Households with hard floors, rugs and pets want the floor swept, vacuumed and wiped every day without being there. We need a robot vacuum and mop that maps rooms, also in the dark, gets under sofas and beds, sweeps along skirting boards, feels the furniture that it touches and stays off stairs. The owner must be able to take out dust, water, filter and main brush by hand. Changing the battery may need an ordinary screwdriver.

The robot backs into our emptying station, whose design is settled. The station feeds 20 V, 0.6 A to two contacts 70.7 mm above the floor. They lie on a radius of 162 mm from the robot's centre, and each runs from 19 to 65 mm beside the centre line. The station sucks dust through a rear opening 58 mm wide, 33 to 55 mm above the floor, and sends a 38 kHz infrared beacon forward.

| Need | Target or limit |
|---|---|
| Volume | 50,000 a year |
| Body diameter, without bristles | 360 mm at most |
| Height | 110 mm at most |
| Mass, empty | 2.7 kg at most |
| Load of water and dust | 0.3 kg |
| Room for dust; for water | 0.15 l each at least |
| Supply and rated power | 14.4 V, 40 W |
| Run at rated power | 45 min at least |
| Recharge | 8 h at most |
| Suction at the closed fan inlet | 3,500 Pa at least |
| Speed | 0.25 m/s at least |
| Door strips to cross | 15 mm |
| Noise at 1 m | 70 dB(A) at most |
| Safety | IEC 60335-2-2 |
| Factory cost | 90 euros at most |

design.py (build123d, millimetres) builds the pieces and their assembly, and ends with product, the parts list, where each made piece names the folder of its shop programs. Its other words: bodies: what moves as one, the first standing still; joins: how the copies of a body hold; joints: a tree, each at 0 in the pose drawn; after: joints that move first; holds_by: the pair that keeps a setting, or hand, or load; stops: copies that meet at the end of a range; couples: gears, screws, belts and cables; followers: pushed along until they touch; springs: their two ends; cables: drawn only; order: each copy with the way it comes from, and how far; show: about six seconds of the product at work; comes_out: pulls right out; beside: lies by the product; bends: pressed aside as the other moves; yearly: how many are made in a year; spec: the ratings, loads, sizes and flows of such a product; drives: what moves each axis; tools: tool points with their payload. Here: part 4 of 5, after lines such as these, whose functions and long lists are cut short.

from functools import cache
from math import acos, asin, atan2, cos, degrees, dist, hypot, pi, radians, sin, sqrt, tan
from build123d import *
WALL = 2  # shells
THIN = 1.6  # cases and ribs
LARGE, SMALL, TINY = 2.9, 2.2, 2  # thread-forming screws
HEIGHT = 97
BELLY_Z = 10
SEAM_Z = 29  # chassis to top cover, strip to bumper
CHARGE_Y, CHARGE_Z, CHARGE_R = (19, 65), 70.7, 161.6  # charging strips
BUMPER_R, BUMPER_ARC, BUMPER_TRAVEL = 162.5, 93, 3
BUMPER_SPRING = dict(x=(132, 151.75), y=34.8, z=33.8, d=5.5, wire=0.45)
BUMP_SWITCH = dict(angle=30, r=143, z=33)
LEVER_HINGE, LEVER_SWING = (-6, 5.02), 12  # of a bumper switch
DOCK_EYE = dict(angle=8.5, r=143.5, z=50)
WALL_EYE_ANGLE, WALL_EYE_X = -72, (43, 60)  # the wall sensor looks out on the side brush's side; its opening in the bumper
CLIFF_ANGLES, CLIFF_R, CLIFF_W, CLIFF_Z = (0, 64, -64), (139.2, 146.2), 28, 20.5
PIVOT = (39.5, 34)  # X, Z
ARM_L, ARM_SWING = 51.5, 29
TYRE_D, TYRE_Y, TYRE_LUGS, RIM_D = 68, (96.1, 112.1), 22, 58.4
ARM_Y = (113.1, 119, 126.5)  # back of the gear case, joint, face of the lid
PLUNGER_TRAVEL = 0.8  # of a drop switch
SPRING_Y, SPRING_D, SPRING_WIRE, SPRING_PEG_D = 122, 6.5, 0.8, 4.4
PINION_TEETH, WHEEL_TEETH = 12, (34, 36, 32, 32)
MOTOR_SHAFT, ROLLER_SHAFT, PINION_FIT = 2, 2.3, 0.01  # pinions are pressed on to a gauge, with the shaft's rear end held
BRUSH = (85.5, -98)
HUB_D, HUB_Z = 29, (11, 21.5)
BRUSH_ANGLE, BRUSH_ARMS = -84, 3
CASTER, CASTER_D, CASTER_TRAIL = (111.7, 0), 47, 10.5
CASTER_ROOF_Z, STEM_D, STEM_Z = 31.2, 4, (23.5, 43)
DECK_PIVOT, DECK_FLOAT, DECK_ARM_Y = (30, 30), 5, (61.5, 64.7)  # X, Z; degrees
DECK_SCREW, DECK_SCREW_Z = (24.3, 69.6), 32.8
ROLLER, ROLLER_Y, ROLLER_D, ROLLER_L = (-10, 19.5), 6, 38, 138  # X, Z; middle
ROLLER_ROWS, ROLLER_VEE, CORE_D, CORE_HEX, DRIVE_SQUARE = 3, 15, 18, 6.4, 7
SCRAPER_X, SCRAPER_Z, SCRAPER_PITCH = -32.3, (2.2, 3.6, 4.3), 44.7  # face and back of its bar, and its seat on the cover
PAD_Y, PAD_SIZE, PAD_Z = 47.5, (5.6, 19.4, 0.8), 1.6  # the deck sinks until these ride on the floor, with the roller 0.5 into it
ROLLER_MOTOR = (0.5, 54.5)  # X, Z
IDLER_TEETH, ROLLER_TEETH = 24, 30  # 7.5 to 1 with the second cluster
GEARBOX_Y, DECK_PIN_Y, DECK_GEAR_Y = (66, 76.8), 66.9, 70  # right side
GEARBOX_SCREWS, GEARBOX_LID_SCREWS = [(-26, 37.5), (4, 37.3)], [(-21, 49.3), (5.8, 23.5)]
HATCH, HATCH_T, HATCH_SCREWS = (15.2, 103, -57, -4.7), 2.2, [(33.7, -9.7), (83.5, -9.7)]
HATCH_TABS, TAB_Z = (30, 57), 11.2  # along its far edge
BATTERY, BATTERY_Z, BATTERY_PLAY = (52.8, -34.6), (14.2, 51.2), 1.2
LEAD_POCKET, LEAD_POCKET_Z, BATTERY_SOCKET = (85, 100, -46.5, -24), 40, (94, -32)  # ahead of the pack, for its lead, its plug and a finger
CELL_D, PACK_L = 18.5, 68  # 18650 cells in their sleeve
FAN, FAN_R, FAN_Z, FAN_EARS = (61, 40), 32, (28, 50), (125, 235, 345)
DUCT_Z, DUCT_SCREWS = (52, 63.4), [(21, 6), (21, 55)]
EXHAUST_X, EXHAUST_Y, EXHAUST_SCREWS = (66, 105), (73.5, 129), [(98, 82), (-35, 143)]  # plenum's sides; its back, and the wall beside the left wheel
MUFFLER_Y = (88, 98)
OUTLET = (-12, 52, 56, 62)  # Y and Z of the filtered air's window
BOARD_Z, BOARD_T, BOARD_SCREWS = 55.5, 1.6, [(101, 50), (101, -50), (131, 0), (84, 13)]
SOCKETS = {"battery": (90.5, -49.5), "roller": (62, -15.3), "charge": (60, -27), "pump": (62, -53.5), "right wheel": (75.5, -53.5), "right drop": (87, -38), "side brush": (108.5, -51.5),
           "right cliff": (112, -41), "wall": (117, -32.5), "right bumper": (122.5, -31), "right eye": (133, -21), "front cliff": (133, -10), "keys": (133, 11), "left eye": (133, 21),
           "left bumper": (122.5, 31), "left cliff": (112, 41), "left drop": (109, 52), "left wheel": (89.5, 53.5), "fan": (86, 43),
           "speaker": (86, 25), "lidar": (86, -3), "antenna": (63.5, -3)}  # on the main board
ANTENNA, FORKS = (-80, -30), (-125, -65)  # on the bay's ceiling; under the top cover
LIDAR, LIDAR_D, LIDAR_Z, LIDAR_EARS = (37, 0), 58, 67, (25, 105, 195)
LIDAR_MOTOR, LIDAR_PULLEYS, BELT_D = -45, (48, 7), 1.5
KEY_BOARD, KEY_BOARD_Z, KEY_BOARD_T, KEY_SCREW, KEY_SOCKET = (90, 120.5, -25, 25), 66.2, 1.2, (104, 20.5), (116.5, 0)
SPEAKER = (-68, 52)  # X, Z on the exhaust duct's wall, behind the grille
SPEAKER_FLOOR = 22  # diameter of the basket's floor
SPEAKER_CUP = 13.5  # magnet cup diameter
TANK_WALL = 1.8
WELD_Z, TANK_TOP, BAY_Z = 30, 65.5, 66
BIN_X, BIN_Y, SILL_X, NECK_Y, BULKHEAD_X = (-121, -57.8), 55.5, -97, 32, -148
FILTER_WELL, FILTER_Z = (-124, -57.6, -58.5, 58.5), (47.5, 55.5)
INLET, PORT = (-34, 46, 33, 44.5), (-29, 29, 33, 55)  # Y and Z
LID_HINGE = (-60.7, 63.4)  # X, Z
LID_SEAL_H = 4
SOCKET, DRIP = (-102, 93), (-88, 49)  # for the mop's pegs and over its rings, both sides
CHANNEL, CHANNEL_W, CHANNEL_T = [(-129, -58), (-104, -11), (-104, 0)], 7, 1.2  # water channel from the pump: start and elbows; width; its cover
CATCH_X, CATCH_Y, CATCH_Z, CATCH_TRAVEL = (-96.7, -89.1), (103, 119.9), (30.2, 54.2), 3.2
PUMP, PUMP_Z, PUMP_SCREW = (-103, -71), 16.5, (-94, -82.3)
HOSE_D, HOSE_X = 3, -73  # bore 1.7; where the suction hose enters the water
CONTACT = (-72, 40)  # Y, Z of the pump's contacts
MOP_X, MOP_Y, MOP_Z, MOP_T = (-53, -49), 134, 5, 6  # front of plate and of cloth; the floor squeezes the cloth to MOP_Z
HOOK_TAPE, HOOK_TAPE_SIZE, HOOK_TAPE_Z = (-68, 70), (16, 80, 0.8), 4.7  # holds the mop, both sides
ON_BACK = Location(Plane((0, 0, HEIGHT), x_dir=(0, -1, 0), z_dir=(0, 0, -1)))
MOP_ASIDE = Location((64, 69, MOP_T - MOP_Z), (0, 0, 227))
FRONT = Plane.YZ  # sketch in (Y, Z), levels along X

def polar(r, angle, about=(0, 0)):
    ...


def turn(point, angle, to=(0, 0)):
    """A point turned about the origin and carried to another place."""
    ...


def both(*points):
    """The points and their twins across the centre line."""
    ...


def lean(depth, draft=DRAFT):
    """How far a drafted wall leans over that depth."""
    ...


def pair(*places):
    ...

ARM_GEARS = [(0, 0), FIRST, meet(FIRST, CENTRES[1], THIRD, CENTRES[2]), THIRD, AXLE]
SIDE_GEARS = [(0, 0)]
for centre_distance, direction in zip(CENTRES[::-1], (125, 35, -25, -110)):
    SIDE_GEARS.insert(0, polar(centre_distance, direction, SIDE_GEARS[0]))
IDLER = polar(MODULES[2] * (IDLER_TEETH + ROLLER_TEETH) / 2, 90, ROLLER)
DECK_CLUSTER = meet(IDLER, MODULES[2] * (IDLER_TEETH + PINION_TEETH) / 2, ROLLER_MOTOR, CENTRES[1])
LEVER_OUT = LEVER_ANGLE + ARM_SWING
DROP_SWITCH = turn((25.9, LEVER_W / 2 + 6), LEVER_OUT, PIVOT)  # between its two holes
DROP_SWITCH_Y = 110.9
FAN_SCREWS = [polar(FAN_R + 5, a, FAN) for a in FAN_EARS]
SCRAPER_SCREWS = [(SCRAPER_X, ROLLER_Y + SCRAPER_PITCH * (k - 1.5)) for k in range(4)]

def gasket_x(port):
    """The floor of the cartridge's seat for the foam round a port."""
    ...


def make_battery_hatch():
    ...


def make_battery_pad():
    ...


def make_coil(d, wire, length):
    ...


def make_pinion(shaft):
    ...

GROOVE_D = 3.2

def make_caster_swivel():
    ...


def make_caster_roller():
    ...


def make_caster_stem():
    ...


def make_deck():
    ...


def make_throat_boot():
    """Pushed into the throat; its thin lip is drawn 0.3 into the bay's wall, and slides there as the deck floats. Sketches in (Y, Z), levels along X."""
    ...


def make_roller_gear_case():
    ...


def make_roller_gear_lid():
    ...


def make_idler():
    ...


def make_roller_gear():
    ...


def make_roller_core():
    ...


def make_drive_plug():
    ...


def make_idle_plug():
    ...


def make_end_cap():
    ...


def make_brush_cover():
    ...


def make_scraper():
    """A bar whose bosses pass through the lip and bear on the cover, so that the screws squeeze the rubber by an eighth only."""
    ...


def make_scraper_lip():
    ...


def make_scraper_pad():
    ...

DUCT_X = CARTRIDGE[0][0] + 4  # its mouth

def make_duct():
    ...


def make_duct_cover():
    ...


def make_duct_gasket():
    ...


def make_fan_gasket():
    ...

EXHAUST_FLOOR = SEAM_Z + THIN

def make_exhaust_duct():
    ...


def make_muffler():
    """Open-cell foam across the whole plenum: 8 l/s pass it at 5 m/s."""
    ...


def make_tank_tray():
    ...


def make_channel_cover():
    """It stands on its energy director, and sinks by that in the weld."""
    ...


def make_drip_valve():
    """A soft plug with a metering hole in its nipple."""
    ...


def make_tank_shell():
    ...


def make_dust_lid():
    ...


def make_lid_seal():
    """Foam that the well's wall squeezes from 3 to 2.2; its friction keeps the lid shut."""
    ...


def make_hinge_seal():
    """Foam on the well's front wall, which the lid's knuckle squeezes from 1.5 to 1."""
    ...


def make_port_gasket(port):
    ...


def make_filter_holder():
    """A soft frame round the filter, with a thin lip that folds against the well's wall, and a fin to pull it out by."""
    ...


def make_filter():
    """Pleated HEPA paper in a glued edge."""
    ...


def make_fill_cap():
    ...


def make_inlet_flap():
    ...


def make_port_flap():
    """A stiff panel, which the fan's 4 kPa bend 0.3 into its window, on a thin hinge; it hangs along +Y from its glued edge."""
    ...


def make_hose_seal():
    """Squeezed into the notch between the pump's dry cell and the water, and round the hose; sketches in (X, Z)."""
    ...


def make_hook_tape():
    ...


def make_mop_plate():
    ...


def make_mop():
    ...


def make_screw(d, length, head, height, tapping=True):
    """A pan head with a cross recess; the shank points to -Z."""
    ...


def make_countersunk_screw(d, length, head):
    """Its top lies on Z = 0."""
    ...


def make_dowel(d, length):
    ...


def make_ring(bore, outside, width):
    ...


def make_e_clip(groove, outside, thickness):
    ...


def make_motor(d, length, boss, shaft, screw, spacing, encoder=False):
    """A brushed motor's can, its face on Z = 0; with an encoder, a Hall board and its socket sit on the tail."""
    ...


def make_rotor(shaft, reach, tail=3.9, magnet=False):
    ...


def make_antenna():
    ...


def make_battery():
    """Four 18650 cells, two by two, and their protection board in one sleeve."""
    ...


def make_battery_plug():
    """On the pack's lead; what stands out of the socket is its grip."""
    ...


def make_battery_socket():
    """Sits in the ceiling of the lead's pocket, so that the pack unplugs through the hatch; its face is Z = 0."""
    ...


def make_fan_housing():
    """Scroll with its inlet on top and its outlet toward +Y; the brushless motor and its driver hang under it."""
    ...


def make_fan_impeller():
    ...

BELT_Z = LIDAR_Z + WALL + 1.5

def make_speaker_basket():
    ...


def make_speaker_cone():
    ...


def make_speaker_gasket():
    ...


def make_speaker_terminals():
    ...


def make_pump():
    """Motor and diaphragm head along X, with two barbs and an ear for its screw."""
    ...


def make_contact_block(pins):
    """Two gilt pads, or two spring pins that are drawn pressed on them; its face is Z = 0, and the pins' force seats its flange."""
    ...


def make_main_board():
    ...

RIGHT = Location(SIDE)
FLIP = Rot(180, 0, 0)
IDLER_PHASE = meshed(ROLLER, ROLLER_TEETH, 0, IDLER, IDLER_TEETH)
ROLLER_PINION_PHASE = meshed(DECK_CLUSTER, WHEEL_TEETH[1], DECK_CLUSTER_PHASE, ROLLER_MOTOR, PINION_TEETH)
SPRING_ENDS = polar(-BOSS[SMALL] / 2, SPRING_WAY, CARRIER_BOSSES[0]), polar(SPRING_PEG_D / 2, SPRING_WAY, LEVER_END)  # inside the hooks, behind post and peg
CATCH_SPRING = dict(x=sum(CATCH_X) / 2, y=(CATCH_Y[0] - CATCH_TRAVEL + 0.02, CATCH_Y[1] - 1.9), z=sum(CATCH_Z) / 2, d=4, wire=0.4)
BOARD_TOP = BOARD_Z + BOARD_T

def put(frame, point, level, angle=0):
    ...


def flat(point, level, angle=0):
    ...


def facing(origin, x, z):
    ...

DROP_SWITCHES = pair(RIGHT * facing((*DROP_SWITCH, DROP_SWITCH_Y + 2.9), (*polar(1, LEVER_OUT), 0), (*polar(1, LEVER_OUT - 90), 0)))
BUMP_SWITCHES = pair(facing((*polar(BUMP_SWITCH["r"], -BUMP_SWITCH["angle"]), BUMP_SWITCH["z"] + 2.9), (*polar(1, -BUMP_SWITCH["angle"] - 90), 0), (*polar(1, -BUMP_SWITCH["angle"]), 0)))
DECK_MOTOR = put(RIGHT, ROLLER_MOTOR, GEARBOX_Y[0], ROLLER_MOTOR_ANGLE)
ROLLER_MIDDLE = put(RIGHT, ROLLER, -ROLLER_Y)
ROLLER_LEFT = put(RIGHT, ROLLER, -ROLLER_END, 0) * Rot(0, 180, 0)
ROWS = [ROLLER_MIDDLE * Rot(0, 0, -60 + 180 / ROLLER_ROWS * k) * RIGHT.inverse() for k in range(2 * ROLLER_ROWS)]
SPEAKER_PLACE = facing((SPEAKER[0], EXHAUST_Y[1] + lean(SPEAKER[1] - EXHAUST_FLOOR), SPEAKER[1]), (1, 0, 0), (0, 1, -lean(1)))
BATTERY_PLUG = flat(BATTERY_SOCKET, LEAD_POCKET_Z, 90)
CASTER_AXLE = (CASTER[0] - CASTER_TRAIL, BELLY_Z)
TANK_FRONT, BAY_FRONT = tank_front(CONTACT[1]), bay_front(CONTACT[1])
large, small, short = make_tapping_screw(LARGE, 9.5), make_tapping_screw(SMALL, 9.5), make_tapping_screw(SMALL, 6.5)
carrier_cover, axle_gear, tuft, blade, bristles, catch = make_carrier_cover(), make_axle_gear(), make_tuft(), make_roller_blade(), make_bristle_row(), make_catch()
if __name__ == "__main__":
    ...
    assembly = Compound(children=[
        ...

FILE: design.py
        ON_BACK * flat(BRUSH, HUB_Z[0] + 2.4) * FLIP * large,  # Side brush screw-1

        ON_BACK * Pos(*CASTER, 0) * make_caster_swivel(),  # Caster swivel-1
        ON_BACK * flat(CASTER, STEM_Z[1]) * FLIP * make_caster_stem(),  # Caster stem-1
        ON_BACK * flat(CASTER, STEM_Z[1] - 1.83) * make_e_clip(GROOVE_D, 7, 0.6),  # Stem clip-1
        ON_BACK * put(RIGHT, CASTER_AXLE, 0) * make_caster_roller(),  # Caster roller-1
        ON_BACK * put(RIGHT, CASTER_AXLE, -12) * make_dowel(3, 24),  # Caster pin-1

        ON_BACK * make_deck(),  # Deck-1
        ON_BACK * Location(FRONT) * make_throat_boot(),  # Throat boot-1
        *[ON_BACK * flat(p, DECK_SCREW_Z) * make_ring(3.2, 9, 0.8) for p in both(DECK_SCREW)],  # Deck washer
        *[ON_BACK * flat(p, DECK_SCREW_Z + 0.8) * large for p in both(DECK_SCREW)],  # Deck screw
        ON_BACK * RIGHT * make_roller_gear_case(),  # Roller gear case-1
        ON_BACK * RIGHT * make_roller_gear_lid(),  # Roller gear lid-1
        *[ON_BACK * put(RIGHT, p, GEARBOX_Y[0] + THIN) * small for p in GEARBOX_SCREWS],  # Roller gearbox screw
        *[ON_BACK * put(RIGHT, p, GEARBOX_Y[1] + THIN) * short for p in GEARBOX_LID_SCREWS],  # Roller lid screw
        ON_BACK * DECK_MOTOR * make_motor(27.7, 37.8, 10, 2.3, 2.5, 16),  # Roller motor-1
        ON_BACK * DECK_MOTOR * make_rotor(2.3, 12),  # Roller rotor-1
        *[ON_BACK * DECK_MOTOR * Pos(x, 0, THIN) * make_screw(2.5, 4, 5, 2.1, tapping=False) for x in (8, -8)],  # Roller motor screw
        ON_BACK * put(RIGHT, ROLLER_MOTOR, DECK_GEAR_Y + 3.5, ROLLER_PINION_PHASE) * make_pinion(ROLLER_SHAFT),  # Roller pinion-1
        ON_BACK * put(RIGHT, IDLER, DECK_GEAR_Y - 0.1, IDLER_PHASE) * make_idler(),  # Idler-1
        ON_BACK * put(RIGHT, ROLLER, DECK_GEAR_Y - 0.1) * make_roller_gear(),  # Roller gear-1
        ON_BACK * ROLLER_MIDDLE * make_roller_core(),  # Roller core-1
        *[ON_BACK * p * blade for p in ROWS[::2]],  # Roller blade
        *[ON_BACK * p * bristles for p in ROWS[1::2]],  # Bristle row
        ON_BACK * ROLLER_MIDDLE * Pos(0, 0, ROLLER_L / 2) * make_drive_plug(),  # Drive plug-1
        ON_BACK * ROLLER_LEFT * make_idle_plug(),  # Idle plug-1
        ON_BACK * ROLLER_LEFT * Pos(0, 0, -4) * make_dowel(3, 10),  # Roller pin-1
        ON_BACK * ROLLER_LEFT * Pos(0, 0, WALL + 0.6) * make_ring(3, 4.3, 3),  # Roller bearing inner-1
        ON_BACK * ROLLER_LEFT * Pos(0, 0, WALL + 0.6) * make_ring(4.36, 7, 3),  # Roller bearing outer-1
        ON_BACK * ROLLER_LEFT * Pos(0, 0, WALL + 0.4) * make_end_cap(),  # End cap-1
        ON_BACK * make_brush_cover(),  # Brush cover-1
        ON_BACK * make_scraper(),  # Scraper-1
        ON_BACK * make_scraper_lip(),  # Scraper lip-1
        *[ON_BACK * flat(p, SCRAPER_Z[0]) * FLIP * make_countersunk_screw(SMALL, 6.5, 3.8) for p in SCRAPER_SCREWS],  # Scraper screw
        *[ON_BACK * flat((SCRAPER_X, ROLLER_Y + side * PAD_Y), PAD_Z) * make_scraper_pad() for side in (1, -1)],  # Scraper pad

        ON_BACK * Pos(*FAN, 0) * make_fan_housing(),  # Fan housing-1
        ON_BACK * Pos(*FAN, 0) * make_fan_impeller(),  # Fan impeller-1
        *[ON_BACK * flat(p, FAN_Z[0] + WALL) * large for p in FAN_SCREWS],  # Fan screw
        ON_BACK * flat(FAN, DUCT_Z[0] - 3) * make_fan_gasket(),  # Fan gasket-1
        ON_BACK * make_exhaust_duct(),  # Exhaust duct-1
        *[ON_BACK * flat(p, EXHAUST_FLOOR) * short for p in EXHAUST_SCREWS],  # Exhaust screw
        ON_BACK * facing((sum(EXHAUST_X) / 2, MUFFLER_Y[1], EXHAUST_FLOOR), (1, 0, 0), (0, -1, 0)) * make_muffler(),  # Muffler-1
        ON_BACK * make_duct(),  # Duct-1
        ON_BACK * make_duct_cover(),  # Duct cover-1
        ON_BACK * Location(FRONT.offset(DUCT_X - 3)) * make_duct_gasket(),  # Duct gasket-1
        *[ON_BACK * flat(p, DUCT_Z[0] + THIN) * large for p in DUCT_SCREWS],  # Duct screw
        ON_BACK * Pos(0, 0, BOARD_Z) * make_main_board(),  # Main board-1
        *[ON_BACK * flat(p, BOARD_TOP) * large for p in BOARD_SCREWS],  # Board screw
        ON_BACK * flat(ANTENNA, BAY_Z + WALL) * make_antenna(),  # Antenna-1
        ON_BACK * SPEAKER_PLACE * make_speaker_basket(),  # Speaker basket-1
        ON_BACK * SPEAKER_PLACE * make_speaker_cone(),  # Speaker cone-1
        ON_BACK * SPEAKER_PLACE * make_speaker_gasket(),  # Speaker gasket-1
        ON_BACK * SPEAKER_PLACE * make_speaker_terminals(),  # Speaker terminals-1
        ON_BACK * facing((BAY_FRONT, *CONTACT), (0, 1, 0), (-1, 0, 0)) * make_contact_block(BAY_FRONT - TANK_FRONT),  # Pump pins-1
        ON_BACK * flat(BATTERY, BATTERY_Z[0]) * make_battery(),  # Battery-1
        ON_BACK * BATTERY_PLUG * make_battery_plug(),  # Battery plug-1
        ON_BACK * BATTERY_PLUG * make_battery_socket(),  # Battery socket-1
        ON_BACK * flat(BATTERY, BELLY_Z + HATCH_T) * make_battery_pad(),  # Battery pad-1
        ON_BACK * make_battery_hatch(),  # Battery hatch-1
        *[ON_BACK * flat(p, 12.7) * FLIP * large for p in HATCH_SCREWS],  # Hatch screw

        ON_BACK * make_tank_shell(),  # Tank shell-1
        ON_BACK * make_tank_tray(),  # Tank tray-1
        ON_BACK * make_dust_lid(),  # Dust lid-1
        *[ON_BACK * p * make_dowel(1.5, 10) for p in pair(put(RIGHT, LID_HINGE, FILTER_WELL[3] - 5))],  # Lid pin
        ON_BACK * Pos(0, 0, TANK_TOP - TANK_WALL - LID_SEAL_H) * make_lid_seal(),  # Lid seal-1
        ON_BACK * facing((FILTER_WELL[1], 0, OUTLET[3] + 0.3), (0, -1, 0), (-1, 0, 0)) * make_hinge_seal(),  # Hinge seal-1
        ON_BACK * Location(FRONT.offset(gasket_x(INLET))) * make_port_gasket(INLET),  # Inlet gasket-1
        ON_BACK * Location(FRONT.offset(gasket_x(OUTLET))) * make_port_gasket(OUTLET),  # Outlet gasket-1
        ON_BACK * make_filter_holder(),  # Filter holder-1
        ON_BACK * make_filter(),  # Filter-1
        ON_BACK * make_fill_cap(),  # Fill cap-1
        *[ON_BACK * p * catch for p in pair(put(RIGHT, (0, CATCH_SPRING["z"]), 0))],  # Catch
        *[ON_BACK * p * make_coil(s["d"], s["wire"], s["y"][1] - s["y"][0]) for s in [CATCH_SPRING] for p in pair(put(RIGHT, (s["x"], s["z"]), s["y"][0]))],  # Catch spring
        ON_BACK * facing((BIN_X[1] - lean(FILTER_Z[0] + 1 - 39.8), ROLLER_Y, 39.8), (0, 1, 0), (-1, 0, lean(1))) * make_inlet_flap(),  # Inlet flap-1
        ON_BACK * facing((BULKHEAD_X - 1.05 + lean(64.2 - PORT[3] + 0.3), 0, PORT[3] - 0.3), (0, 1, 0), (-1, 0, -lean(1))) * make_port_flap(),  # Port flap-1
        ON_BACK * flat(PUMP, PUMP_Z) * make_pump(),  # Pump-1
        ON_BACK * flat(PUMP_SCREW, PUMP_Z + 2 + THIN) * short,  # Pump screw-1
        ON_BACK * put(RIGHT, (0, 0), BIN_Y + 0.9) * make_hose_seal(),  # Hose seal-1
        ON_BACK * make_channel_cover(),  # Channel cover-1
        *[ON_BACK * flat(p, BELLY_Z) * make_drip_valve() for p in both(DRIP)],  # Drip valve
        ON_BACK * facing((TANK_FRONT, *CONTACT), (0, 1, 0), (1, 0, 0)) * make_contact_block(0),  # Pump pads-1

        MOP_ASIDE * make_mop_plate(),  # Mop plate-1
        *[MOP_ASIDE * flat(p, HOOK_TAPE_Z) * make_hook_tape() for p in both(HOOK_TAPE)],  # Hook tape
        MOP_ASIDE * Pos(0, 0, MOP_Z - MOP_T) * make_mop(),  # Mop-1
    ])


# ---------------------------------------------------------------- the product
def at(x, y, z):
    return [round(-y, 3), round(-x, 3), round(HEIGHT - z, 3)]


def way(x, y, z):
    return [round(-y, 4), round(-x, 4), round(-z, 4)]


UP, DOWN, AHEAD, BEHIND, TO_LEFT, TO_RIGHT = way(0, 0, 1), way(0, 0, -1), way(1, 0, 0), way(-1, 0, 0), way(0, 1, 0), way(0, -1, 0)
SIDES = (("right", 1, -1), ("left", 2, 1))  # name, number of its copies, sign of Y
WHITE, BLACK, GREY, SMOKE, NATURAL = "#f4f4f6 plastic", "#1b1b1d plastic", "#b9bbbe plastic", "#343436 plastic", "#ece6d6 plastic"
RED, YELLOW, BLUE = "#c0281e plastic", "#e8c020 plastic", "#2050b0 plastic"


def made(name, material, finish, **more):
    return {name: {"folder": name.lower().replace(" ", "_"), "material": material, "finish": finish, **more}}


def unit(name, bought, material, finish, grams, **more):
    return {name: {"bought": bought, "material": material, "finish": finish, "grams": grams, **more}}


def standard(bought, finish, *names):
    return {name: {"bought": bought, "finish": finish} for name in names}


def motor_threads(d, pitch, spacing):
    return [{"male": False, "d": d, "pitch": pitch, "from": [x, 0, 0], "to": [x, 0, -3]} for x in (spacing / 2, -spacing / 2)]


def own_thread(d, pitch, start, length):
    """Of a screw that cuts its own thread."""
    return [{"male": True, "d": d, "pitch": -pitch, "from": [0, 0, -start], "to": [0, 0, -length]}]


def copies(name, *numbers):
    return [f"{name}-{k}" for k in numbers]


def every(name, count):
    return copies(name, *range(1, count + 1))


def own(name, n, each):
    """The copies of the nth side, where each side has so many."""
    return copies(name, *range((n - 1) * each + 1, n * each + 1))


def step(names, side=None, travel=30, **more):
    names = [names] if isinstance(names, str) else names
    return {"put": names, **({"from": side, "travel": travel} if side else {}), **more}


def group(name, *steps):
    return {"group": name, "steps": list(steps)}


def hinge(name, on, point, axis, moves=None, **more):
    return {"name": name, "type": "hinge", "on": on, "moves": moves or name, "at": at(*point), "axis": axis, **more}


def mesh(follower, driver, ratio, *between):
    return {"follows": follower, "drive": driver, "ratio": -ratio, "between": list(between)}


def train(name, n, output, final_gear):
    """The four meshes between an output and its motor."""
    joints = [f"{name} rotor", f"{name} first", f"{name} second", f"{name} third", output]
    gears = [f"Pinion-{n}", f"First cluster-{n}", f"Second cluster-{n}", f"Third cluster-{n}", final_gear]
    return [mesh(joints[k], joints[k + 1], WHEEL_TEETH[k] / PINION_TEETH, gears[k], gears[k + 1]) for k in (3, 2, 1, 0)]


def train_bodies(name, n, rotor):
    return {f"{name} rotor": [rotor, f"Pinion-{n}"], f"{name} first": [f"First cluster-{n}"], f"{name} second": [f"Second cluster-{n}"], f"{name} third": [f"Third cluster-{n}"]}


def gear_pins(n):
    return [f"Short gear pin-{n}", f"Gear pin-{n}" if n < 3 else "Long gear pin-4", f"Long gear pin-{n}"]


def on_arm(k, sign):
    x, z = turn(ARM_GEARS[k], ARM_SWING, PIVOT)
    return x, sign * (ARM_Y[1] if k < 4 else sum(TYRE_Y) / 2), z

def wheel_module(side, n, sign):
    out, inward, name = way(0, sign, 0), way(0, -sign, 0), side.capitalize()
    return group(f"{side} module",
                 step(f"{name} carrier-1"), step([f"Drop switch-{n}", f"Drop switch plunger-{n}"], out), step(own("Drop switch screw", n, 2), out),
                 group(f"{side} arm",
                       step(f"{name} gear case-1"), step([f"Wheel bearing outer-{n}", f"Wheel bearing inner-{n}"], out), step(gear_pins(n), out),
                       step([f"Wheel motor-{n}", f"Wheel rotor-{n}"], inward, 45), step(own("Wheel motor screw", n, 2), out), step(f"Pinion-{n}", out),
                       group(f"{side} axle", step(f"Axle-{n}"), step(f"Axle gear-{n}", out)), step(f"@{side} axle", out, 35),
                       step(f"Third cluster-{n}", out), step(f"Second cluster-{n}", out), step(f"First cluster-{n}", out),
                       step(f"{name} gear lid-1", out), step(own("Gear lid screw", n, 2), out),
                       group(f"{side} wheel", step(f"Hub-{n}"), step(f"Tyre-{n}", in_place="poured")), step(f"@{side} wheel", inward, 45),  # the tyre is moulded on
                       step(f"Axle clip-{n}", way(cos(radians(ARM_SWING)), 0, sin(radians(ARM_SWING))), 10)),
                 step(f"@{side} arm", out, 60), step(f"Suspension spring-{n}", out), step(f"Carrier cover-{n}", out), step(own("Carrier cover screw", n, 2), out))


def cable(d, finish, *corners, start="chassis", end=None):
    """A cable through corners that are rounded to 3.2 diameters; its first point may ride on another body."""
    end, points = end or start, [Vector(p) for p in corners]
    legs = [(b - a).normalized() for a, b in zip(points, points[1:])]
    through = [[start, at(*points[0]), way(*legs[0])]]
    for k, (before, after) in enumerate(zip(legs, legs[1:]), 1):
        back = 3.2 * d * tan(radians(before.get_angle(after)) / 2) + 0.3
        through += [[end, at(*(points[k] - before * back)), way(*before)], [end, at(*(points[k] + after * back)), way(*after)]]
    return {"d": d, "finish": finish, "through": through + [[end, at(*points[-1]), way(*legs[-1])]]}


def lead(d, colour, *corners, pins=None, **bodies):
    """A coloured core and its black return, side by side along one way; on its last leg they may part to two pins, so far to the left."""
    points = [Vector(p) for p in corners]
    legs = [(b - a).normalized() for a, b in zip(points, points[1:])]
    beside = [Plane(points[0], z_dir=legs[0]).x_dir * (d / 2)]
    for before, after in zip(legs, legs[1:]):  # the pair keeps its lie from leg to leg
        middle = before + after
        beside.append(beside[-1] - middle * (beside[-1].dot(after) / middle.dot(after)))
    mitres = [beside[0], *[v - a * (v.dot(a + b) / a.dot(a + b)) for v, a, b in zip(beside, legs, legs[1:])], beside[-1]]
    cores = [[p + v * side for p, v in zip(points, mitres)] for side in (1, -1)]
    for core, left in zip(cores, pins or ()):
        core[-1] = Vector(core[-1].X, points[-1].Y + left, core[-1].Z)
    return [cable(d, finish, *core, **bodies) for finish, core in zip((colour, BLACK), cores)]


def plug(socket, level=70):
    """The last two corners of a lead that drops into an upright socket of the main board."""
    return (*SOCKETS[socket], level), (*SOCKETS[socket], BOARD_TOP + 4.5)


def entry(socket, beside=0):
    """The end of a lead in a level socket of the main board that faces the rear."""
    x, y = SOCKETS[socket]
    return (x - 14, y + beside, BOARD_TOP + 2.5), (x, y + beside, BOARD_TOP + 2.5)


def side_leads(side, sign):
    hall, cliff, bump, eye = polar(9.3, 90 + ARM_SWING, PIVOT), polar(sum(CLIFF_R) / 2, 64), polar(BUMP_SWITCH["r"] - 4.3, 30), polar(DOCK_EYE["r"] + 7, DOCK_EYE["angle"])
    drop, strip, arm = polar(4.3, LEVER_OUT + 90, DROP_SWITCH), sign * CHARGE_Y[0], dict(start=f"{side} arm", end="chassis")
    loop = [(-44 - sign, strip), (-44 - sign, 49 + sign), (-26 + sign, 49 + sign), (-26 + sign, sign - 21.5)]
    return [*lead(1.2, RED, (hall[0], sign * 77.3, hall[1]), (hall[0], sign * 66, hall[1]), (hall[0], sign * 66, 69), (68, sign * 66, 69), *plug(f"{side} wheel", 69), **arm),
            *lead(0.9, YELLOW, (drop[0], sign * (DROP_SWITCH_Y + 2.9), drop[1]), (15.5, sign * 106, 58.5), (15.5, sign * 84, 58.5), (28, sign * 70.5, 66), (76, sign * 70.5, 66),
                  (82, sign * 64, 72), *plug(f"{side} drop", 72)),
            *lead(1, BLUE, (cliff[0], sign * cliff[1], SEAM_Z + 9), (cliff[0], sign * cliff[1], 69), (88, sign * 113, 69), (99, sign * 101.5, 69), (106, sign * 100, 69), (120, sign * 62, 69),
                  *plug(f"{side} cliff", 69)),
            *lead(0.9, YELLOW, (bump[0], sign * bump[1], 35.9), (114, sign * 65.8, 35.9), (114, sign * 65.8, 66), *plug(f"{side} bumper", 66)),
            *lead(0.9, BLUE, (eye[0] - 2.5, sign * (eye[1] - 0.4), 59), (eye[0] - 2.5, sign * (eye[1] - 0.4), 69), *plug(f"{side} eye", 69)),
            cable(1.4, RED if sign > 0 else BLACK, (-153, strip, CHARGE_Z), *[(x, y, CHARGE_Z) for x, y in loop], (-8, sign - 21.5, 63), (30, sign - 21.5, 63), *entry("charge", sign))]


ROBOT_STEPS = [
    step("Chassis-1"), step(every("Cliff sensor", 3), UP, 60), step("Battery socket-1", DOWN, 55), step("Pump pins-1", BEHIND, 115),
    group("caster", step("Caster swivel-1"), step("Caster stem-1", UP), step("Caster roller-1", DOWN), step("Caster pin-1", TO_RIGHT, 40)),
    step("@caster", DOWN, 40), step("Stem clip-1", AHEAD, 8),
    step(["Fan housing-1", "Fan impeller-1"], UP, 65), step(every("Fan screw", 3), UP, 60),
    group("exhaust", step("Exhaust duct-1"), step("Muffler-1", UP, 50), step([f"Speaker {name}-1" for name in ("basket", "cone", "gasket", "terminals")], TO_RIGHT)),
    step("@exhaust", UP, 55), step(every("Exhaust screw", 2), UP, 55),
    *[s for side, n, sign in SIDES for s in (wheel_module(side, n, sign), step(f"@{side} module", UP, 105), step(own("Carrier screw", n, 3), UP, 60))],
    group("deck", step("Deck-1"), step("Throat boot-1", BEHIND),
          group("roller gearbox", step("Roller gear case-1"), step(copies("Gear pin", 3, 4), TO_RIGHT), step(["Roller motor-1", "Roller rotor-1"], TO_LEFT),
                step(every("Roller motor screw", 2), TO_RIGHT), step("Roller pinion-1", TO_RIGHT)),
          step("@roller gearbox", TO_RIGHT, 60), step(every("Roller gearbox screw", 2), TO_RIGHT), step("Roller gear-1", TO_RIGHT), step("Idler-1", TO_RIGHT),
          step("Second cluster-4", TO_RIGHT), step("Roller gear lid-1", TO_RIGHT), step(every("Roller lid screw", 2), TO_RIGHT)),
    step("@deck", UP, 70), step(every("Deck washer", 2), UP, 50), step(every("Deck screw", 2), UP, 60),
    group("side gearbox", step("Side gear case-1"), step(gear_pins(3), UP), step("Brush gear-1", UP, 35), step("Third cluster-3", UP), step("Second cluster-3", UP), step("First cluster-3", UP),
          group("side motor", step("Side gear lid-1"), step(["Side motor-1", "Side rotor-1"], UP), step(every("Side motor screw", 2), DOWN), step("Pinion-3", DOWN)),
          step("@side motor", UP)),
    step("@side gearbox", UP, 65), step(every("Side gearbox screw", 3), UP, 40),
    group("duct", step("Duct-1"), step("Duct cover-1", UP), step("Duct gasket-1", BEHIND), step("Fan gasket-1", DOWN)), step("@duct", UP), step(every("Duct screw", 2), UP, 35),
    *[step([f"Bumper switch-{n}", f"Bumper switch lever-{n}"], UP, 50) for n in (1, 2)], step(every("Bumper switch screw", 4), UP, 50),
    step([*every("Dock receiver", 2), "Wall sensor-1"], UP), step(every("Receiver screw", 3), UP, 35), step("Antenna-1", UP),
    step("Main board-1", UP), step(every("Board screw", 4), UP, 35),
    group("top", step("Top cover-1"), step(every("Charging strip", 2), BEHIND, 15), step("Button panel-1", UP), step("Top plate-1", UP), step("Turret cap-1", UP),
          step(every("Turret screw", 4), DOWN, 70), step("Light guide-1", DOWN, 60), step(every("Key", 2), DOWN, 60), step("Key board-1", DOWN, 50), step(every("Key board screw", 2), DOWN, 50),
          step(["Lidar base-1", "Lidar head-1", "Lidar pulley-1", "Lidar belt-1"], DOWN, 70), step(every("Lidar screw", 3), DOWN, 50)),
    step("@top", UP, 55), step(every("Cover screw", 6), DOWN, 100), step(every("Rear screw", 2), DOWN, 100),
    step(every("Bumper spring", 2), AHEAD),
    group("bumper", step("Bumper-1"), step("Bumper window-1", AHEAD, 130)), step("@bumper", UP, 70), step("Bumper strip-1", DOWN, 55), step(every("Strip screw", 6), DOWN, 60),
    group("roller", step("Roller core-1"), step(every("Roller blade", ROLLER_ROWS), TO_LEFT, 145), step(every("Bristle row", ROLLER_ROWS), TO_LEFT, 145),
          step("Drive plug-1", TO_RIGHT), step("Idle plug-1", TO_LEFT), step("Roller pin-1", TO_LEFT),
          step(["Roller bearing inner-1", "Roller bearing outer-1"], TO_LEFT), step("End cap-1", TO_LEFT)),
    step("@roller", path=[way(0, 4.8, 0), way(0, 0, -70)]),
    group("brush cover", step("Brush cover-1"), step("Scraper lip-1", DOWN), step("Scraper-1", DOWN), step(every("Scraper screw", 4), DOWN), step(every("Scraper pad", 2), DOWN)), step("@brush cover", DOWN, 50),
    step("Battery plug-1", DOWN, 60), step("Battery-1", DOWN, 80), group("hatch", step("Battery hatch-1"), step("Battery pad-1", UP)),
    step("@hatch", turn={"at": at(BATTERY[0], HATCH[2], TAB_Z), "axis": BEHIND, "angle": 10}, path=[way(0, *polar(3, -10)), way(0, 0, -45)]), step(every("Hatch screw", 2), DOWN, 50),
    group("side brush", step("Brush hub-1"), step(every("Tuft", BRUSH_ARMS), DOWN), step("Side brush-1", in_place="poured")),  # hub and tufts lie in the mould
    step("@side brush", DOWN, 50), step("Side brush screw-1", DOWN, 50),
]
WHEEL_MOTOR = "brushed DC motor 370, 14.4 V 3 W, 5200 rpm, with Hall encoder"
SIDE_BRUSH_MOTOR = "brushed DC motor 310, 14.4 V 1 W, 10000 rpm"
BRUSH_MOTOR = "brushed DC motor 385, 14.4 V 8 W, 9500 rpm"
BLOWER = "brushless suction fan motor 14.4 V 25 W, 28000 rpm, 4000 Pa, with scroll and driver"
SCANNER = "360 degree triangulation lidar with its DC motor and belt, 5 V 1.5 W"
LOUDSPEAKER = "small loudspeaker 28 x 5, 8 ohm, 0.5 W"
DROP = "subminiature microswitch 13 x 6, 0.1 A"
BUMP = "subminiature microswitch with long lever, 13 x 6, 0.1 A"

product = {
    "name": "Robot vacuum and mop",
    "yearly": 50000,
    "pieces": {
        **made("Chassis", "ABS", WHITE), **made("Top cover", "ABS", WHITE), **made("Top plate", "ABS", WHITE), **made("Button panel", "ABS", WHITE),
        **made("Turret cap", "PC-ABS", WHITE), **made("Light guide", "PC", "clear"), **made("Key", "silicone", "#e6e6e8 rubber"),
        **made("Bumper", "ABS", WHITE), **made("Bumper window", "PC", "#202024 plastic"), **made("Bumper strip", "ABS", WHITE), **made("Battery hatch", "ABS", WHITE),
        **made("Charging strip", "brass C260", "nickel", flexible=True), **made("Main board", "FR4", "green"), **made("Key board", "FR4", "green"),
        **made("Bumper spring", "spring steel", "steel"), **made("Suspension spring", "spring steel", "steel"), **made("Catch spring", "stainless steel 304", "stainless steel"),
        **made("Right carrier", "ABS", BLACK), **made("Left carrier", "ABS", BLACK), **made("Carrier cover", "ABS", BLACK),
        **made("Right gear case", "PC-ABS", BLACK), **made("Left gear case", "PC-ABS", BLACK), **made("Right gear lid", "PC-ABS", BLACK), **made("Left gear lid", "PC-ABS", BLACK),
        **made("Pinion", "brass C360", "brass"), **made("Roller pinion", "brass C360", "brass"),
        **made("First cluster", "acetal (POM)", NATURAL), **made("Second cluster", "PA6", NATURAL), **made("Third cluster", "acetal (POM)", NATURAL),
        **made("Axle gear", "PA6", NATURAL), **made("Brush gear", "PA6", NATURAL), **made("Idler", "acetal (POM)", NATURAL), **made("Roller gear", "PA6", NATURAL),
        **made("Axle", "free-cutting steel 11SMnPb30", "steel"), **made("Caster stem", "cold-heading steel C10C", "steel"),
        **made("Hub", "ABS", BLACK), **made("Tyre", "TPE", "#222224 rubber"), **made("Caster swivel", "acetal (POM)", BLACK), **made("Caster roller", "PA6", BLACK),
        **made("Side gear case", "acetal (POM)", BLACK), **made("Side gear lid", "acetal (POM)", BLACK), **made("Side brush", "TPE", "#85878a rubber"), **made("Brush hub", "ABS", "#85878a plastic"),
        **made("Deck", "ABS", "#77797c plastic"), **made("Throat boot", "silicone", "black rubber"), **made("Roller gear case", "acetal (POM)", BLACK), **made("Roller gear lid", "acetal (POM)", BLACK),
        **made("Roller core", "ABS", BLACK), **made("Roller blade", "rubber EPDM", "#262628 rubber"), **made("Drive plug", "acetal (POM)", BLACK), **made("Idle plug", "acetal (POM)", BLACK),
        **made("End cap", "ABS", GREY), **made("Brush cover", "ABS", GREY),
        **made("Scraper", "ABS", "#2a2a2c plastic"), **made("Scraper lip", "rubber EPDM", "black rubber"), **made("Scraper pad", "fabric", "#5c5c5e fabric"),
        **made("Duct", "ABS", BLACK), **made("Duct cover", "ABS", BLACK), **made("Duct gasket", "foam", "black foam"), **made("Fan gasket", "foam", "black foam"),
        **made("Exhaust duct", "ABS", BLACK), **made("Muffler", "foam", "grey foam"), **made("Battery pad", "foam", "black foam"),
        **made("Tank shell", "ABS", SMOKE), **made("Tank tray", "ABS", SMOKE), **made("Dust lid", "ABS", SMOKE), **made("Filter holder", "TPE", "#b9bbbe rubber"), **made("Catch", "acetal (POM)", BLACK),
        **made("Channel cover", "ABS", SMOKE), **made("Drip valve", "TPE", "#55575a rubber"), **made("Fill cap", "silicone", "#55575a rubber"), **made("Hose seal", "silicone", "#e6e6e8 rubber"),
        **made("Inlet gasket", "foam", "black foam"), **made("Outlet gasket", "foam", "black foam"), **made("Lid seal", "foam", "black foam"), **made("Hinge seal", "foam", "black foam"),
        **made("Inlet flap", "rubber EPDM", "black rubber"), **made("Port flap", "rubber EPDM", "black rubber"),
        **made("Mop plate", "ABS", WHITE), **made("Hook tape", "fabric", "#e6e6e8 fabric"), **made("Mop", "fabric", "#8d8e90 fabric"),

        **unit("Wheel motor", WHEEL_MOTOR, "steel", "zinc steel", 50, threads=motor_threads(3, 0.5, 17)), **unit("Wheel rotor", WHEEL_MOTOR, "steel", "steel", 4),
        **unit("Side motor", SIDE_BRUSH_MOTOR, "steel", "zinc steel", 28, threads=motor_threads(2, 0.4, 17)), **unit("Side rotor", SIDE_BRUSH_MOTOR, "steel", "steel", 0.2),
        **unit("Roller motor", BRUSH_MOTOR, "steel", "zinc steel", 75, threads=motor_threads(2.5, 0.45, 16)), **unit("Roller rotor", BRUSH_MOTOR, "steel", "steel", 0.5),
        **unit("Fan housing", BLOWER, "PA6-GF30", BLACK, 95), **unit("Fan impeller", BLOWER, "PA6-GF30", GREY, 15),
        **unit("Lidar base", SCANNER, "PC-ABS", BLACK, 85), **unit("Lidar head", SCANNER, "PC-ABS", BLACK, 55), **unit("Lidar pulley", SCANNER, "acetal (POM)", NATURAL, 0.5),
        **unit("Lidar belt", SCANNER, "rubber", "black rubber", 0.5),
        **unit("Battery", "lithium-ion pack 4S 18650, 14.4 V 2600 mAh, with protection board, thermistor and 50 mm lead", "steel", "#2060c0 plastic", 195),
        **unit("Battery socket", "keyed panel socket with barbed body, 3 poles, 10 A a pole", "PA6", NATURAL, 0.8), **unit("Battery plug", "keyed crimp plug, 3 poles, 10 A a pole", "PA6", NATURAL, 0.8),
        **unit("Bumper switch", BUMP, "PBT", BLACK, 0.5), **unit("Bumper switch lever", BUMP, "stainless spring steel 301", "stainless steel", 0.2),
        **unit("Drop switch", DROP, "PBT", BLACK, 0.5), **unit("Drop switch plunger", DROP, "acetal (POM)", RED, 0.05),
        **unit("Cliff sensor", "infrared cliff sensor module 3.3 V", "PC", "#4a4a4c plastic", 3), **unit("Dock receiver", "infrared receiver module 38 kHz, 3.3 V", "PC", BLACK, 1),
        **unit("Wall sensor", "infrared distance sensor module 3.3 V", "PC", BLACK, 1), **unit("Antenna", "dual-band Wi-Fi antenna 40 x 10 with coaxial lead", "FR4", BLACK, 1),
        **unit("Speaker basket", LOUDSPEAKER, "zinc steel", "zinc steel", 5.2), **unit("Speaker cone", LOUDSPEAKER, "paper or polyester film", "black", 0.16, flexible=True),
        **unit("Speaker gasket", LOUDSPEAKER, "grey board", "grey", 0.08), **unit("Speaker terminals", LOUDSPEAKER, "epoxy board with solder pads", "green", 0.03),
        **unit("Pump", "micro diaphragm water pump 5 V 0.5 W with check valve", "PP", NATURAL, 12),
        **unit("Pump pins", "spring pin connector with barbed body, 2 poles, 1 A, 1 mm stroke", "PA6", BLACK, 0.5), **unit("Pump pads", "contact pad block with barbed body, 2 poles, 1 A", "PA6", BLACK, 0.5),
        **unit("Filter", "washable pleated HEPA filter 112 x 53 x 7", "paper", "#fafafa plastic", 8),
        **unit("Tuft", "nylon bristle tuft 40 mm", "PA6", "#a4a5a7 plastic", 0.2, flexible=True), **unit("Bristle row", "nylon strip brush 138 mm", "PA6", "#101010 plastic", 3, flexible=True),

        **standard("TAPPING 2.9x9.5", "blackened steel", "Carrier screw", "Side gearbox screw", "Side brush screw", "Deck screw", "Fan screw", "Duct screw", "Board screw", "Hatch screw"),
        **standard("TAPPING 2.9x13", "blackened steel", "Cover screw"), **standard("TAPPING 2.2x16", "blackened steel", "Turret screw"),
        **standard("TAPPING 2.2x9.5", "blackened steel", "Strip screw", "Carrier cover screw", "Roller gearbox screw"),
        **{k: v for name in ("Bumper switch screw", "Drop switch screw")
           for k, v in unit(name, "pan-head screw for plastics 2 x 10", "steel", "blackened steel", 0.3, threads=own_thread(TINY, 0.9, 0, 10)).items()},
        **unit("Scraper screw", "countersunk tapping screw ISO 7050 ST2.2 x 6.5", "steel", "zinc steel", 0.2, threads=own_thread(SMALL, 0.8, 1.1, 6.5)),
        **standard("TAPPING 2.2x6.5", "zinc steel", "Key board screw", "Lidar screw", "Receiver screw", "Gear lid screw", "Roller lid screw", "Rear screw", "Pump screw", "Exhaust screw"),
        **standard("ISO7045 M3x4", "zinc steel", "Wheel motor screw"), **standard("ISO7045 M2x4", "zinc steel", "Side motor screw"), **standard("ISO7045 M2.5x4", "zinc steel", "Roller motor screw"),  # with thread lock
        **standard("ISO2338 2x10", "steel", "Short gear pin"), **standard("ISO2338 2x12", "steel", "Gear pin"), **standard("ISO2338 2x16", "steel", "Long gear pin"),
        **unit("Caster pin", "half-length grooved pin ISO 8745 3 x 24", "steel", "steel", 1.3), **unit("Roller pin", "half-length grooved pin ISO 8745 3 x 10", "steel", "steel", 0.55),
        **unit("Lid pin", "half-length grooved pin ISO 8745 1.5 x 10", "stainless steel 304", "stainless steel", 0.14),
        **standard("BEARING 685", "steel", "Wheel bearing inner", "Wheel bearing outer"), **standard("BEARING 683", "steel", "Roller bearing inner", "Roller bearing outer"),
        **standard("DIN6799 3.2", "brass", "Axle clip"), **standard("DIN6799 3.2", "steel", "Stem clip"), **unit("Deck washer", "large washer DIN 9021 M3", "steel", "zinc steel", 0.35),
    },
    "bodies": {
        "chassis": ["Chassis-1"],
        **{body: names for side, n, _ in SIDES for body, names in {
            f"{side} arm": [f"{side.capitalize()} gear case-1", f"{side.capitalize()} gear lid-1", f"Wheel motor-{n}", f"Wheel bearing outer-{n}",
                            *gear_pins(n), *own("Gear lid screw", n, 2), *own("Wheel motor screw", n, 2)],
            f"{side} wheel": [f"{name}-{n}" for name in ("Hub", "Tyre", "Axle", "Axle gear", "Axle clip", "Wheel bearing inner")],
            **train_bodies(side, n, f"Wheel rotor-{n}"), f"{side} catch": [f"Catch-{n}"], f"{side} switch": [f"Bumper switch lever-{n}"],
            f"{side} plunger": [f"Drop switch plunger-{n}"]}.items()},
        "side brush": ["Brush hub-1", "Side brush-1", "Brush gear-1", "Side brush screw-1", *every("Tuft", BRUSH_ARMS)], **train_bodies("side", 3, "Side rotor-1"),
        "caster": ["Caster swivel-1", "Caster stem-1", "Stem clip-1", "Caster pin-1"], "caster roller": ["Caster roller-1"],
        "deck": ["Deck-1", "Throat boot-1", "Roller gear case-1", "Roller gear lid-1", "Roller motor-1", "End cap-1", "Roller bearing outer-1", "Brush cover-1", "Scraper-1", "Scraper lip-1", "Gear pin-3", "Gear pin-4",
                 *every("Roller gearbox screw", 2), *every("Roller lid screw", 2), *every("Roller motor screw", 2), *every("Scraper screw", 4), *every("Scraper pad", 2)],
        "roller": ["Roller core-1", "Drive plug-1", "Idle plug-1", "Roller pin-1", "Roller bearing inner-1", "Roller gear-1", *every("Roller blade", ROLLER_ROWS), *every("Bristle row", ROLLER_ROWS)],
        "roller idler": ["Idler-1"], "roller cluster": ["Second cluster-4"], "roller rotor": ["Roller rotor-1", "Roller pinion-1"],
        "lidar": ["Lidar head-1"], "lidar rotor": ["Lidar pulley-1"], "fan": ["Fan impeller-1"],
        "bumper": ["Bumper-1", "Bumper window-1", "Bumper strip-1", *every("Strip screw", 6)],
        "cartridge": ["Tank shell-1", "Tank tray-1", "Filter holder-1", "Filter-1", "Fill cap-1", "Inlet flap-1", "Port flap-1", "Pump-1", "Pump screw-1", "Hose seal-1",
                      "Channel cover-1", "Pump pads-1", "Inlet gasket-1", "Outlet gasket-1", "Hinge seal-1", *every("Drip valve", 2), *every("Lid pin", 2), *every("Catch spring", 2)],
        "dust lid": ["Dust lid-1", "Lid seal-1"],
    },
    "joins": [
        ["Top plate-1", "Top cover-1", "glue"], ["Bumper window-1", "Bumper-1", "glue"], ["Duct cover-1", "Duct-1", "weld"], ["Tank tray-1", "Tank shell-1", "weld"],
        ["Duct gasket-1", "Duct-1", "glue"], ["Fan gasket-1", "Duct-1", "glue"], ["Muffler-1", "Exhaust duct-1", "glue"], ["Battery pad-1", "Battery hatch-1", "glue"], ["Speaker gasket-1", "Exhaust duct-1", "glue"],
        ["Antenna-1", "Chassis-1", "glue"], ["Lid seal-1", "Dust lid-1", "glue"], *[[name, "Tank shell-1", "glue"] for name in ("Inlet gasket-1", "Outlet gasket-1", "Hinge seal-1")],
        ["Inlet flap-1", "Tank shell-1", "glue"], ["Port flap-1", "Tank shell-1", "glue"],
        ["Mop plate-1", "Mop-1", "rests"],  # the mop's loops cling to the hook tapes
        ["Filter holder-1", "Tank shell-1", "press"], ["Filter-1", "Filter holder-1", "press"],
        ["Battery socket-1", "Chassis-1", "press"], ["Battery plug-1", "Battery socket-1", "press"], ["Pump pins-1", "Chassis-1", "press"], ["Pump pads-1", "Tank shell-1", "press"], ["Fill cap-1", "Tank shell-1", "press"], ["Channel cover-1", "Tank tray-1", "weld"],
        ["Caster stem-1", "Caster swivel-1", "press"], ["Caster pin-1", "Caster swivel-1", "press"], ["Throat boot-1", "Deck-1", "press"], ["Brush cover-1", "Deck-1", "snap"],
        ["Drive plug-1", "Roller core-1", "press"], ["Idle plug-1", "Roller core-1", "press"], ["Roller pin-1", "Idle plug-1", "press"],
        ["Roller bearing inner-1", "Roller pin-1", "press"], ["Roller bearing outer-1", "End cap-1", "press"],
        ["Roller pinion-1", "Roller rotor-1", "press"], ["Pinion-3", "Side rotor-1", "press"],
        *[[pin, "Roller gear case-1", "press"] for pin in copies("Gear pin", 3, 4)], *[[pin, "Side gear case-1", "press"] for pin in gear_pins(3)],
        *[[name, "Chassis-1", "snap"] for name in every("Cliff sensor", 3)], *[[name, "Top cover-1", "snap"] for name in every("Charging strip", 2)],
        *[["Side brush-1", name, "overmould"] for name in ("Brush hub-1", *every("Tuft", BRUSH_ARMS))], *[[f"Tyre-{n}", f"Hub-{n}", "overmould"] for _, n, _ in SIDES],
        *[[name, "Scraper-1", "glue"] for name in every("Scraper pad", 2)],
        *[[name, "Tank shell-1", "press"] for name in every("Lid pin", 2)], *[[name, "Channel cover-1", "press"] for name in every("Drip valve", 2)],
        *[[name, "Mop plate-1", "glue"] for name in every("Hook tape", 2)],
        *[[a, b, "press"] for side, n, _ in SIDES for case in [f"{side.capitalize()} gear case-1"] for a, b in (
            (f"Pinion-{n}", f"Wheel rotor-{n}"), (f"Axle gear-{n}", f"Axle-{n}"), (f"Hub-{n}", f"Axle-{n}"),
            (f"Wheel bearing inner-{n}", f"Axle-{n}"), (f"Wheel bearing outer-{n}", case), *[(pin, case) for pin in gear_pins(n)])],
    ],
    "joints": [
        *[joint for side, n, sign in SIDES for joint in (
            hinge(f"{side} suspension", "chassis", (PIVOT[0], sign * sum(TYRE_Y) / 2, PIVOT[1]), TO_LEFT, f"{side} arm", range=[0, ARM_SWING]),
            hinge(f"{side} wheel", f"{side} arm", on_arm(4, sign), TO_LEFT),
            *[hinge(f"{side} {name}", f"{side} arm", on_arm(k, sign), TO_LEFT) for k, name in enumerate(("rotor", "first", "second", "third"))])],
        hinge("side brush", "chassis", (*BRUSH, 26), UP),
        *[hinge(f"side {name}", "chassis", (BRUSH[0] + x, BRUSH[1] + y, 42), UP) for (x, y), name in zip(SIDE_GEARS, ("rotor", "first", "second", "third"))],
        hinge("caster swivel", "chassis", (*CASTER, 35), UP, "caster"), hinge("caster roller", "caster", (CASTER_AXLE[0], 0, BELLY_Z), TO_LEFT),
        hinge("deck", "chassis", (DECK_PIVOT[0], 0, DECK_PIVOT[1]), TO_RIGHT, range=[0, DECK_FLOAT], holds_by="load"),
        hinge("roller", "deck", (ROLLER[0], ROLLER_Y, ROLLER[1]), TO_LEFT),  # turns as the wheels do, and so sweeps back on to the scraper
        *[hinge(f"roller {name}", "deck", (x, -DECK_GEAR_Y - 2, z), TO_LEFT) for name, (x, z) in (("idler", IDLER), ("cluster", DECK_CLUSTER), ("rotor", ROLLER_MOTOR))],
        hinge("lidar", "chassis", (*LIDAR, BELT_Z), UP), hinge("lidar rotor", "chassis", (LIDAR[0], LIDAR_MOTOR, BELT_Z), UP), hinge("fan", "chassis", (*FAN, FAN_Z[0]), UP),
        {"name": "bumper", "type": "slide", "on": "chassis", "moves": "bumper", "at": at(BUMPER_R, 0, 50), "axis": BEHIND, "range": [0, BUMPER_TRAVEL]},
        *[hinge(f"{side} switch", "chassis", (place * Pos(LEVER_HINGE[0], 0, LEVER_HINGE[1])).position, way(*Plane(place).y_dir), range=[0, LEVER_SWING])
          for (side, _, _), place in zip(SIDES, BUMP_SWITCHES)],
        *[{"name": f"{side} plunger", "type": "slide", "on": "chassis", "moves": f"{side} plunger", "at": at(*(place * Pos(1.8, 0, 4)).position),
           "axis": way(*Plane(place).z_dir), "range": [0, PLUNGER_TRAVEL]} for (side, _, _), place in zip(SIDES, DROP_SWITCHES)],
        {"name": "cartridge", "type": "slide", "on": "chassis", "moves": "cartridge", "at": at(-100, 0, WELD_Z), "axis": BEHIND, "range": [0, 115], "comes_out": True,
         "after": {"right catch": CATCH_TRAVEL, "left catch": CATCH_TRAVEL}, "holds_by": ["Catch-1", "Chassis-1"]},
        *[{"name": f"{side} catch", "type": "slide", "on": "cartridge", "moves": f"{side} catch", "at": at(CATCH_SPRING["x"], sign * CATCH_Y[0], CATCH_SPRING["z"]),
           "axis": way(0, -sign, 0), "range": [0, CATCH_TRAVEL]} for side, n, sign in SIDES],
        hinge("dust lid", "cartridge", (LID_HINGE[0], 0, LID_HINGE[1]), TO_LEFT, range=[0, 100], lifted=True, holds_by=["Lid seal-1", "Tank shell-1"],
              after={"right catch": CATCH_TRAVEL, "left catch": CATCH_TRAVEL, "cartridge": 115}),
    ],
    "stops": [
        *[{"joint": f"{side} suspension", "at": angle, "between": [f"{side.capitalize()} gear case-1", f"{side.capitalize()} carrier-1"]} for side, _, _ in SIDES for angle in (0, ARM_SWING)],
        *[{"joint": "deck", "at": angle, "between": ["Deck-1", "Chassis-1"]} for angle in (0, DECK_FLOAT)],
        *[{"joint": "bumper", "at": travel, "between": ["Bumper-1", "Chassis-1"]} for travel in (0, BUMPER_TRAVEL)],
        {"joint": "cartridge", "at": 0, "between": ["Tank shell-1", "Chassis-1"]},
        *[{"joint": f"{side} catch", "at": travel, "between": [f"Catch-{n}", "Tank shell-1"]} for side, n, _ in SIDES for travel in (0, CATCH_TRAVEL)],
    ],
    "couples": [
        *[couple for side, n, _ in SIDES for couple in train(side, n, f"{side} wheel", f"Axle gear-{n}")], *train("side", 3, "side brush", "Brush gear-1"),
        mesh("roller idler", "roller", ROLLER_TEETH / IDLER_TEETH, "Idler-1", "Roller gear-1"),
        mesh("roller cluster", "roller idler", IDLER_TEETH / PINION_TEETH, "Second cluster-4", "Idler-1"),
        mesh("roller rotor", "roller cluster", WHEEL_TEETH[1] / PINION_TEETH, "Roller pinion-1", "Second cluster-4"),
        {"follows": "lidar rotor", "drive": "lidar", "between": ["Lidar pulley-1", "Lidar head-1"], "belt": "Lidar belt-1"},
    ],
    "drives": [
        *[{"joint": f"{side} wheel", "by": [f"Wheel motor-{n}", f"Wheel rotor-{n}"], "rated": 0.16, "peak": 0.6, "speed": 510} for side, n, _ in SIDES],
        {"joint": "roller", "by": ["Roller motor-1", "Roller rotor-1"], "rated": 0.05, "peak": 0.24, "speed": 7600},
        {"joint": "side brush", "by": ["Side motor-1", "Side rotor-1"], "rated": 0.03, "peak": 0.12, "speed": 1000},
        {"joint": "lidar", "by": ["Lidar base-1", "Lidar pulley-1"], "rated": 0.004, "peak": 0.012, "speed": 1980},
        {"joint": "fan", "by": ["Fan housing-1", "Fan impeller-1"], "rated": 0.006, "peak": 0.015, "speed": 168000},
    ],
    "tools": [{"on": "Tank tray-1", "at": at(-100, 0, BELLY_Z), "payload_kg": 0.3}],  # water and dust
    "springs": [
        *[{"copy": f"Suspension spring-{n}", "from": ["chassis", at(SPRING_ENDS[0][0], sign * SPRING_Y, SPRING_ENDS[0][1])],
           "to": [f"{side} arm", at(SPRING_ENDS[1][0], sign * SPRING_Y, SPRING_ENDS[1][1])]} for side, n, sign in SIDES],
        *[{"copy": f"Bumper spring-{n}", "from": ["chassis", at(s["x"][0], sign * s["y"], s["z"])], "to": ["bumper", at(s["x"][1], sign * s["y"], s["z"])]} for s in [BUMPER_SPRING] for _, n, sign in SIDES],
        *[{"copy": f"Catch spring-{n}", "from": ["cartridge", at(s["x"], sign * s["y"][0], s["z"])], "to": [f"{side} catch", at(s["x"], sign * s["y"][1], s["z"])]}
          for s in [CATCH_SPRING] for side, n, sign in SIDES],
    ],
    "followers": [follower for side, n, _ in SIDES for follower in (
        {"joint": f"{side} switch", "between": [f"Bumper switch lever-{n}", "Bumper-1"], "toward": -1},
        {"joint": f"{side} plunger", "between": [f"Drop switch plunger-{n}", f"{side.capitalize()} gear case-1"], "toward": 1})],
    "bends": [["Throat boot-1", "Chassis-1"]],
    # In use the plate's two pegs are pushed into the cartridge's sockets
    "beside": ["Mop plate-1", "Mop-1", *every("Hook tape", 2)],
    # Rails. VBAT: battery, 14.4 V, 8 A fuse, then a power switch that the start key or a pulse at docking turns on and the processor holds. DOCK: charging strips, 20 V 0.6 A,
    # to a charger that works with the robot off (0.5 A, 16.8 V, thermistor in the battery lead). 5 V 2 A: step-down converter. 3.3 V 0.8 A: regulator.
    # Wheel motors (VBAT, limited to 0.7 A, which is 0.6 N m): a DRV8870 each; their Hall encoders (3.3 V) share the "wheel" leads. Roller motor (VBAT, limited to 3 A): a DRV8870, "roller" lead, 6 A plug.
    # Side brush motor (VBAT, 0.5 A) and pump (5 V, 0.1 A): low-side MOSFETs, "side brush" and "pump" leads. The processor reads both brushes' currents, and stops one that jams.
    # Fan (VBAT, 1.8 A): its own driver, speed line in the "fan" lead. Lidar (switched 5 V, 0.3 A, serial line). Speaker: bridge amplifier on 5 V.
    # Cliff and wall sensors, dock receivers, bumper and drop switches, keys (3.3 V): processor inputs, a lead each.
    # There is no stop button: either key, a cliff or a dropped wheel makes the processor switch the drivers off.
    # The leads from the top cover are long enough to be plugged in with the cover held 120 mm over the body; they fold into loops under it.
    # The charging leads are soldered to the strips' tabs, and end in a plug like all others.
    "cables": [
        *[core for side, _, sign in SIDES for core in side_leads(side, sign)],
        *lead(1.5, RED, (BATTERY[0] + PACK_L / 2, -43.5, 34), (BATTERY_SOCKET[0], -43.5, 34), (BATTERY_SOCKET[0], -43.5, 17), (*BATTERY_SOCKET, 17), (*BATTERY_SOCKET, LEAD_POCKET_Z - 10)),
        *lead(1.5, RED, (BATTERY_SOCKET[0], BATTERY_SOCKET[1] - 6, 46), (BATTERY_SOCKET[0], -63, 46), (SOCKETS["battery"][0], -63, 62), (*SOCKETS["battery"], 62)),
        *lead(1.4, RED, (ROLLER_MOTOR[0], 37.8 - GEARBOX_Y[0], ROLLER_MOTOR[1]), (ROLLER_MOTOR[0], -15, ROLLER_MOTOR[1]), (20, SOCKETS["roller"][1], BOARD_TOP), *entry("roller"), start="deck", end="chassis"),
        *lead(1.1, RED, (BRUSH[0] + 17, BRUSH[1] + 1.4, 69.5), (107, -75, 70), *plug("side brush"), pins=(-2, 2)),
        *lead(1.3, RED, (FAN[0] + 22, FAN[1], 25.5), (107, FAN[1], 25.5), (104, 66, 25.5), (104, 66, 70), *plug("fan")),
        *lead(1, YELLOW, (LIDAR[0] + 24, 0, 65.2), (75, 2, 65.2), (81, 8, 72), (81, 34, 72), (66, 44, 72), (66, 54, 72), (78, 54, 72), (86, 32, 72), *plug("lidar", 72), pins=(-3, 1.5)),
        *lead(1, BLUE, (sum(CLIFF_R) / 2, 0, SEAM_Z + 9), (sum(CLIFF_R) / 2, 0, 70), *plug("front cliff")),
        *lead(0.9, YELLOW, (KEY_BOARD[1], 0, 69.2), (125.5, 0, 69.2), (125.5, 10, 72), (124, 40, 72), (116, 76, 72), (124, 78, 72), (127.5, 40, 72), *plug("keys", 72)),
        *lead(1, BLUE, (*polar(DOCK_EYE["r"] + 4.5, WALL_EYE_ANGLE), 59), (*polar(DOCK_EYE["r"] + 4.5, WALL_EYE_ANGLE), 66), (50, -132, 72), (88, -113, 72), (108, -98, 72), (122, -62, 72), *plug("wall", 72)),
        cable(1.1, BLACK, (ANTENNA[0] + 4, ANTENNA[1], BAY_Z + WALL + 1.3), (-55, ANTENNA[1], 70), (-25, -21, 64), (20, -7, 62), (*SOCKETS["antenna"], BOARD_TOP + 3.8)),  # coaxial
        *lead(0.9, RED, *[(SPEAKER[0], EXHAUST_Y[1] - 3.6, z) for z in (SPEAKER[1] + (SPEAKER_FLOOR + SPEAKER_CUP) / 4, 71)], (-58, 80, 71), (-30, 61, 71), (52, 61, 71), (62, 52, 68), *plug("speaker", 68)),
        *[core for colour, s in ((YELLOW, 1), (BLACK, -1)) for y, z in [CONTACT] for core in (  # to the tails of the pump's spring pins, and on from its pads
            cable(1, colour, (BAY_FRONT + 5, y + 3 * s, z), (-40, y + 3 * s, z), (-40, y + s, 71.5), (50, y + s, 71.5), *[(px - s, py, pz) for px, py, pz in plug("pump", 71.5)]),
            cable(1, colour, (PUMP[0] - 10, PUMP[1] + s, PUMP_Z + 8.5), (PUMP[0] - 10, y + 3 * s, z), (TANK_FRONT - 5, y + 3 * s, z), start="cartridge"))],
        *[cable(HOSE_D, "#e6e6e8 rubber", *corners, start="cartridge") for corners in (  # silicone hoses: from the water to the pump, and on to the channel
            ((PUMP[0] + 18, PUMP[1] + 4, PUMP_Z), (HOSE_X, PUMP[1] + 4, PUMP_Z), (HOSE_X, -40, PUMP_Z), (HOSE_X, 0, BELLY_Z + 3.6)),
            ((PUMP[0] + 18, PUMP[1] - 4, PUMP_Z), (HOSE_X, PUMP[1] - 4, PUMP_Z), (HOSE_X, -82, 47), (CHANNEL[0][0], -63, 47), (*CHANNEL[0], PUMP_Z + 2)))],
    ],
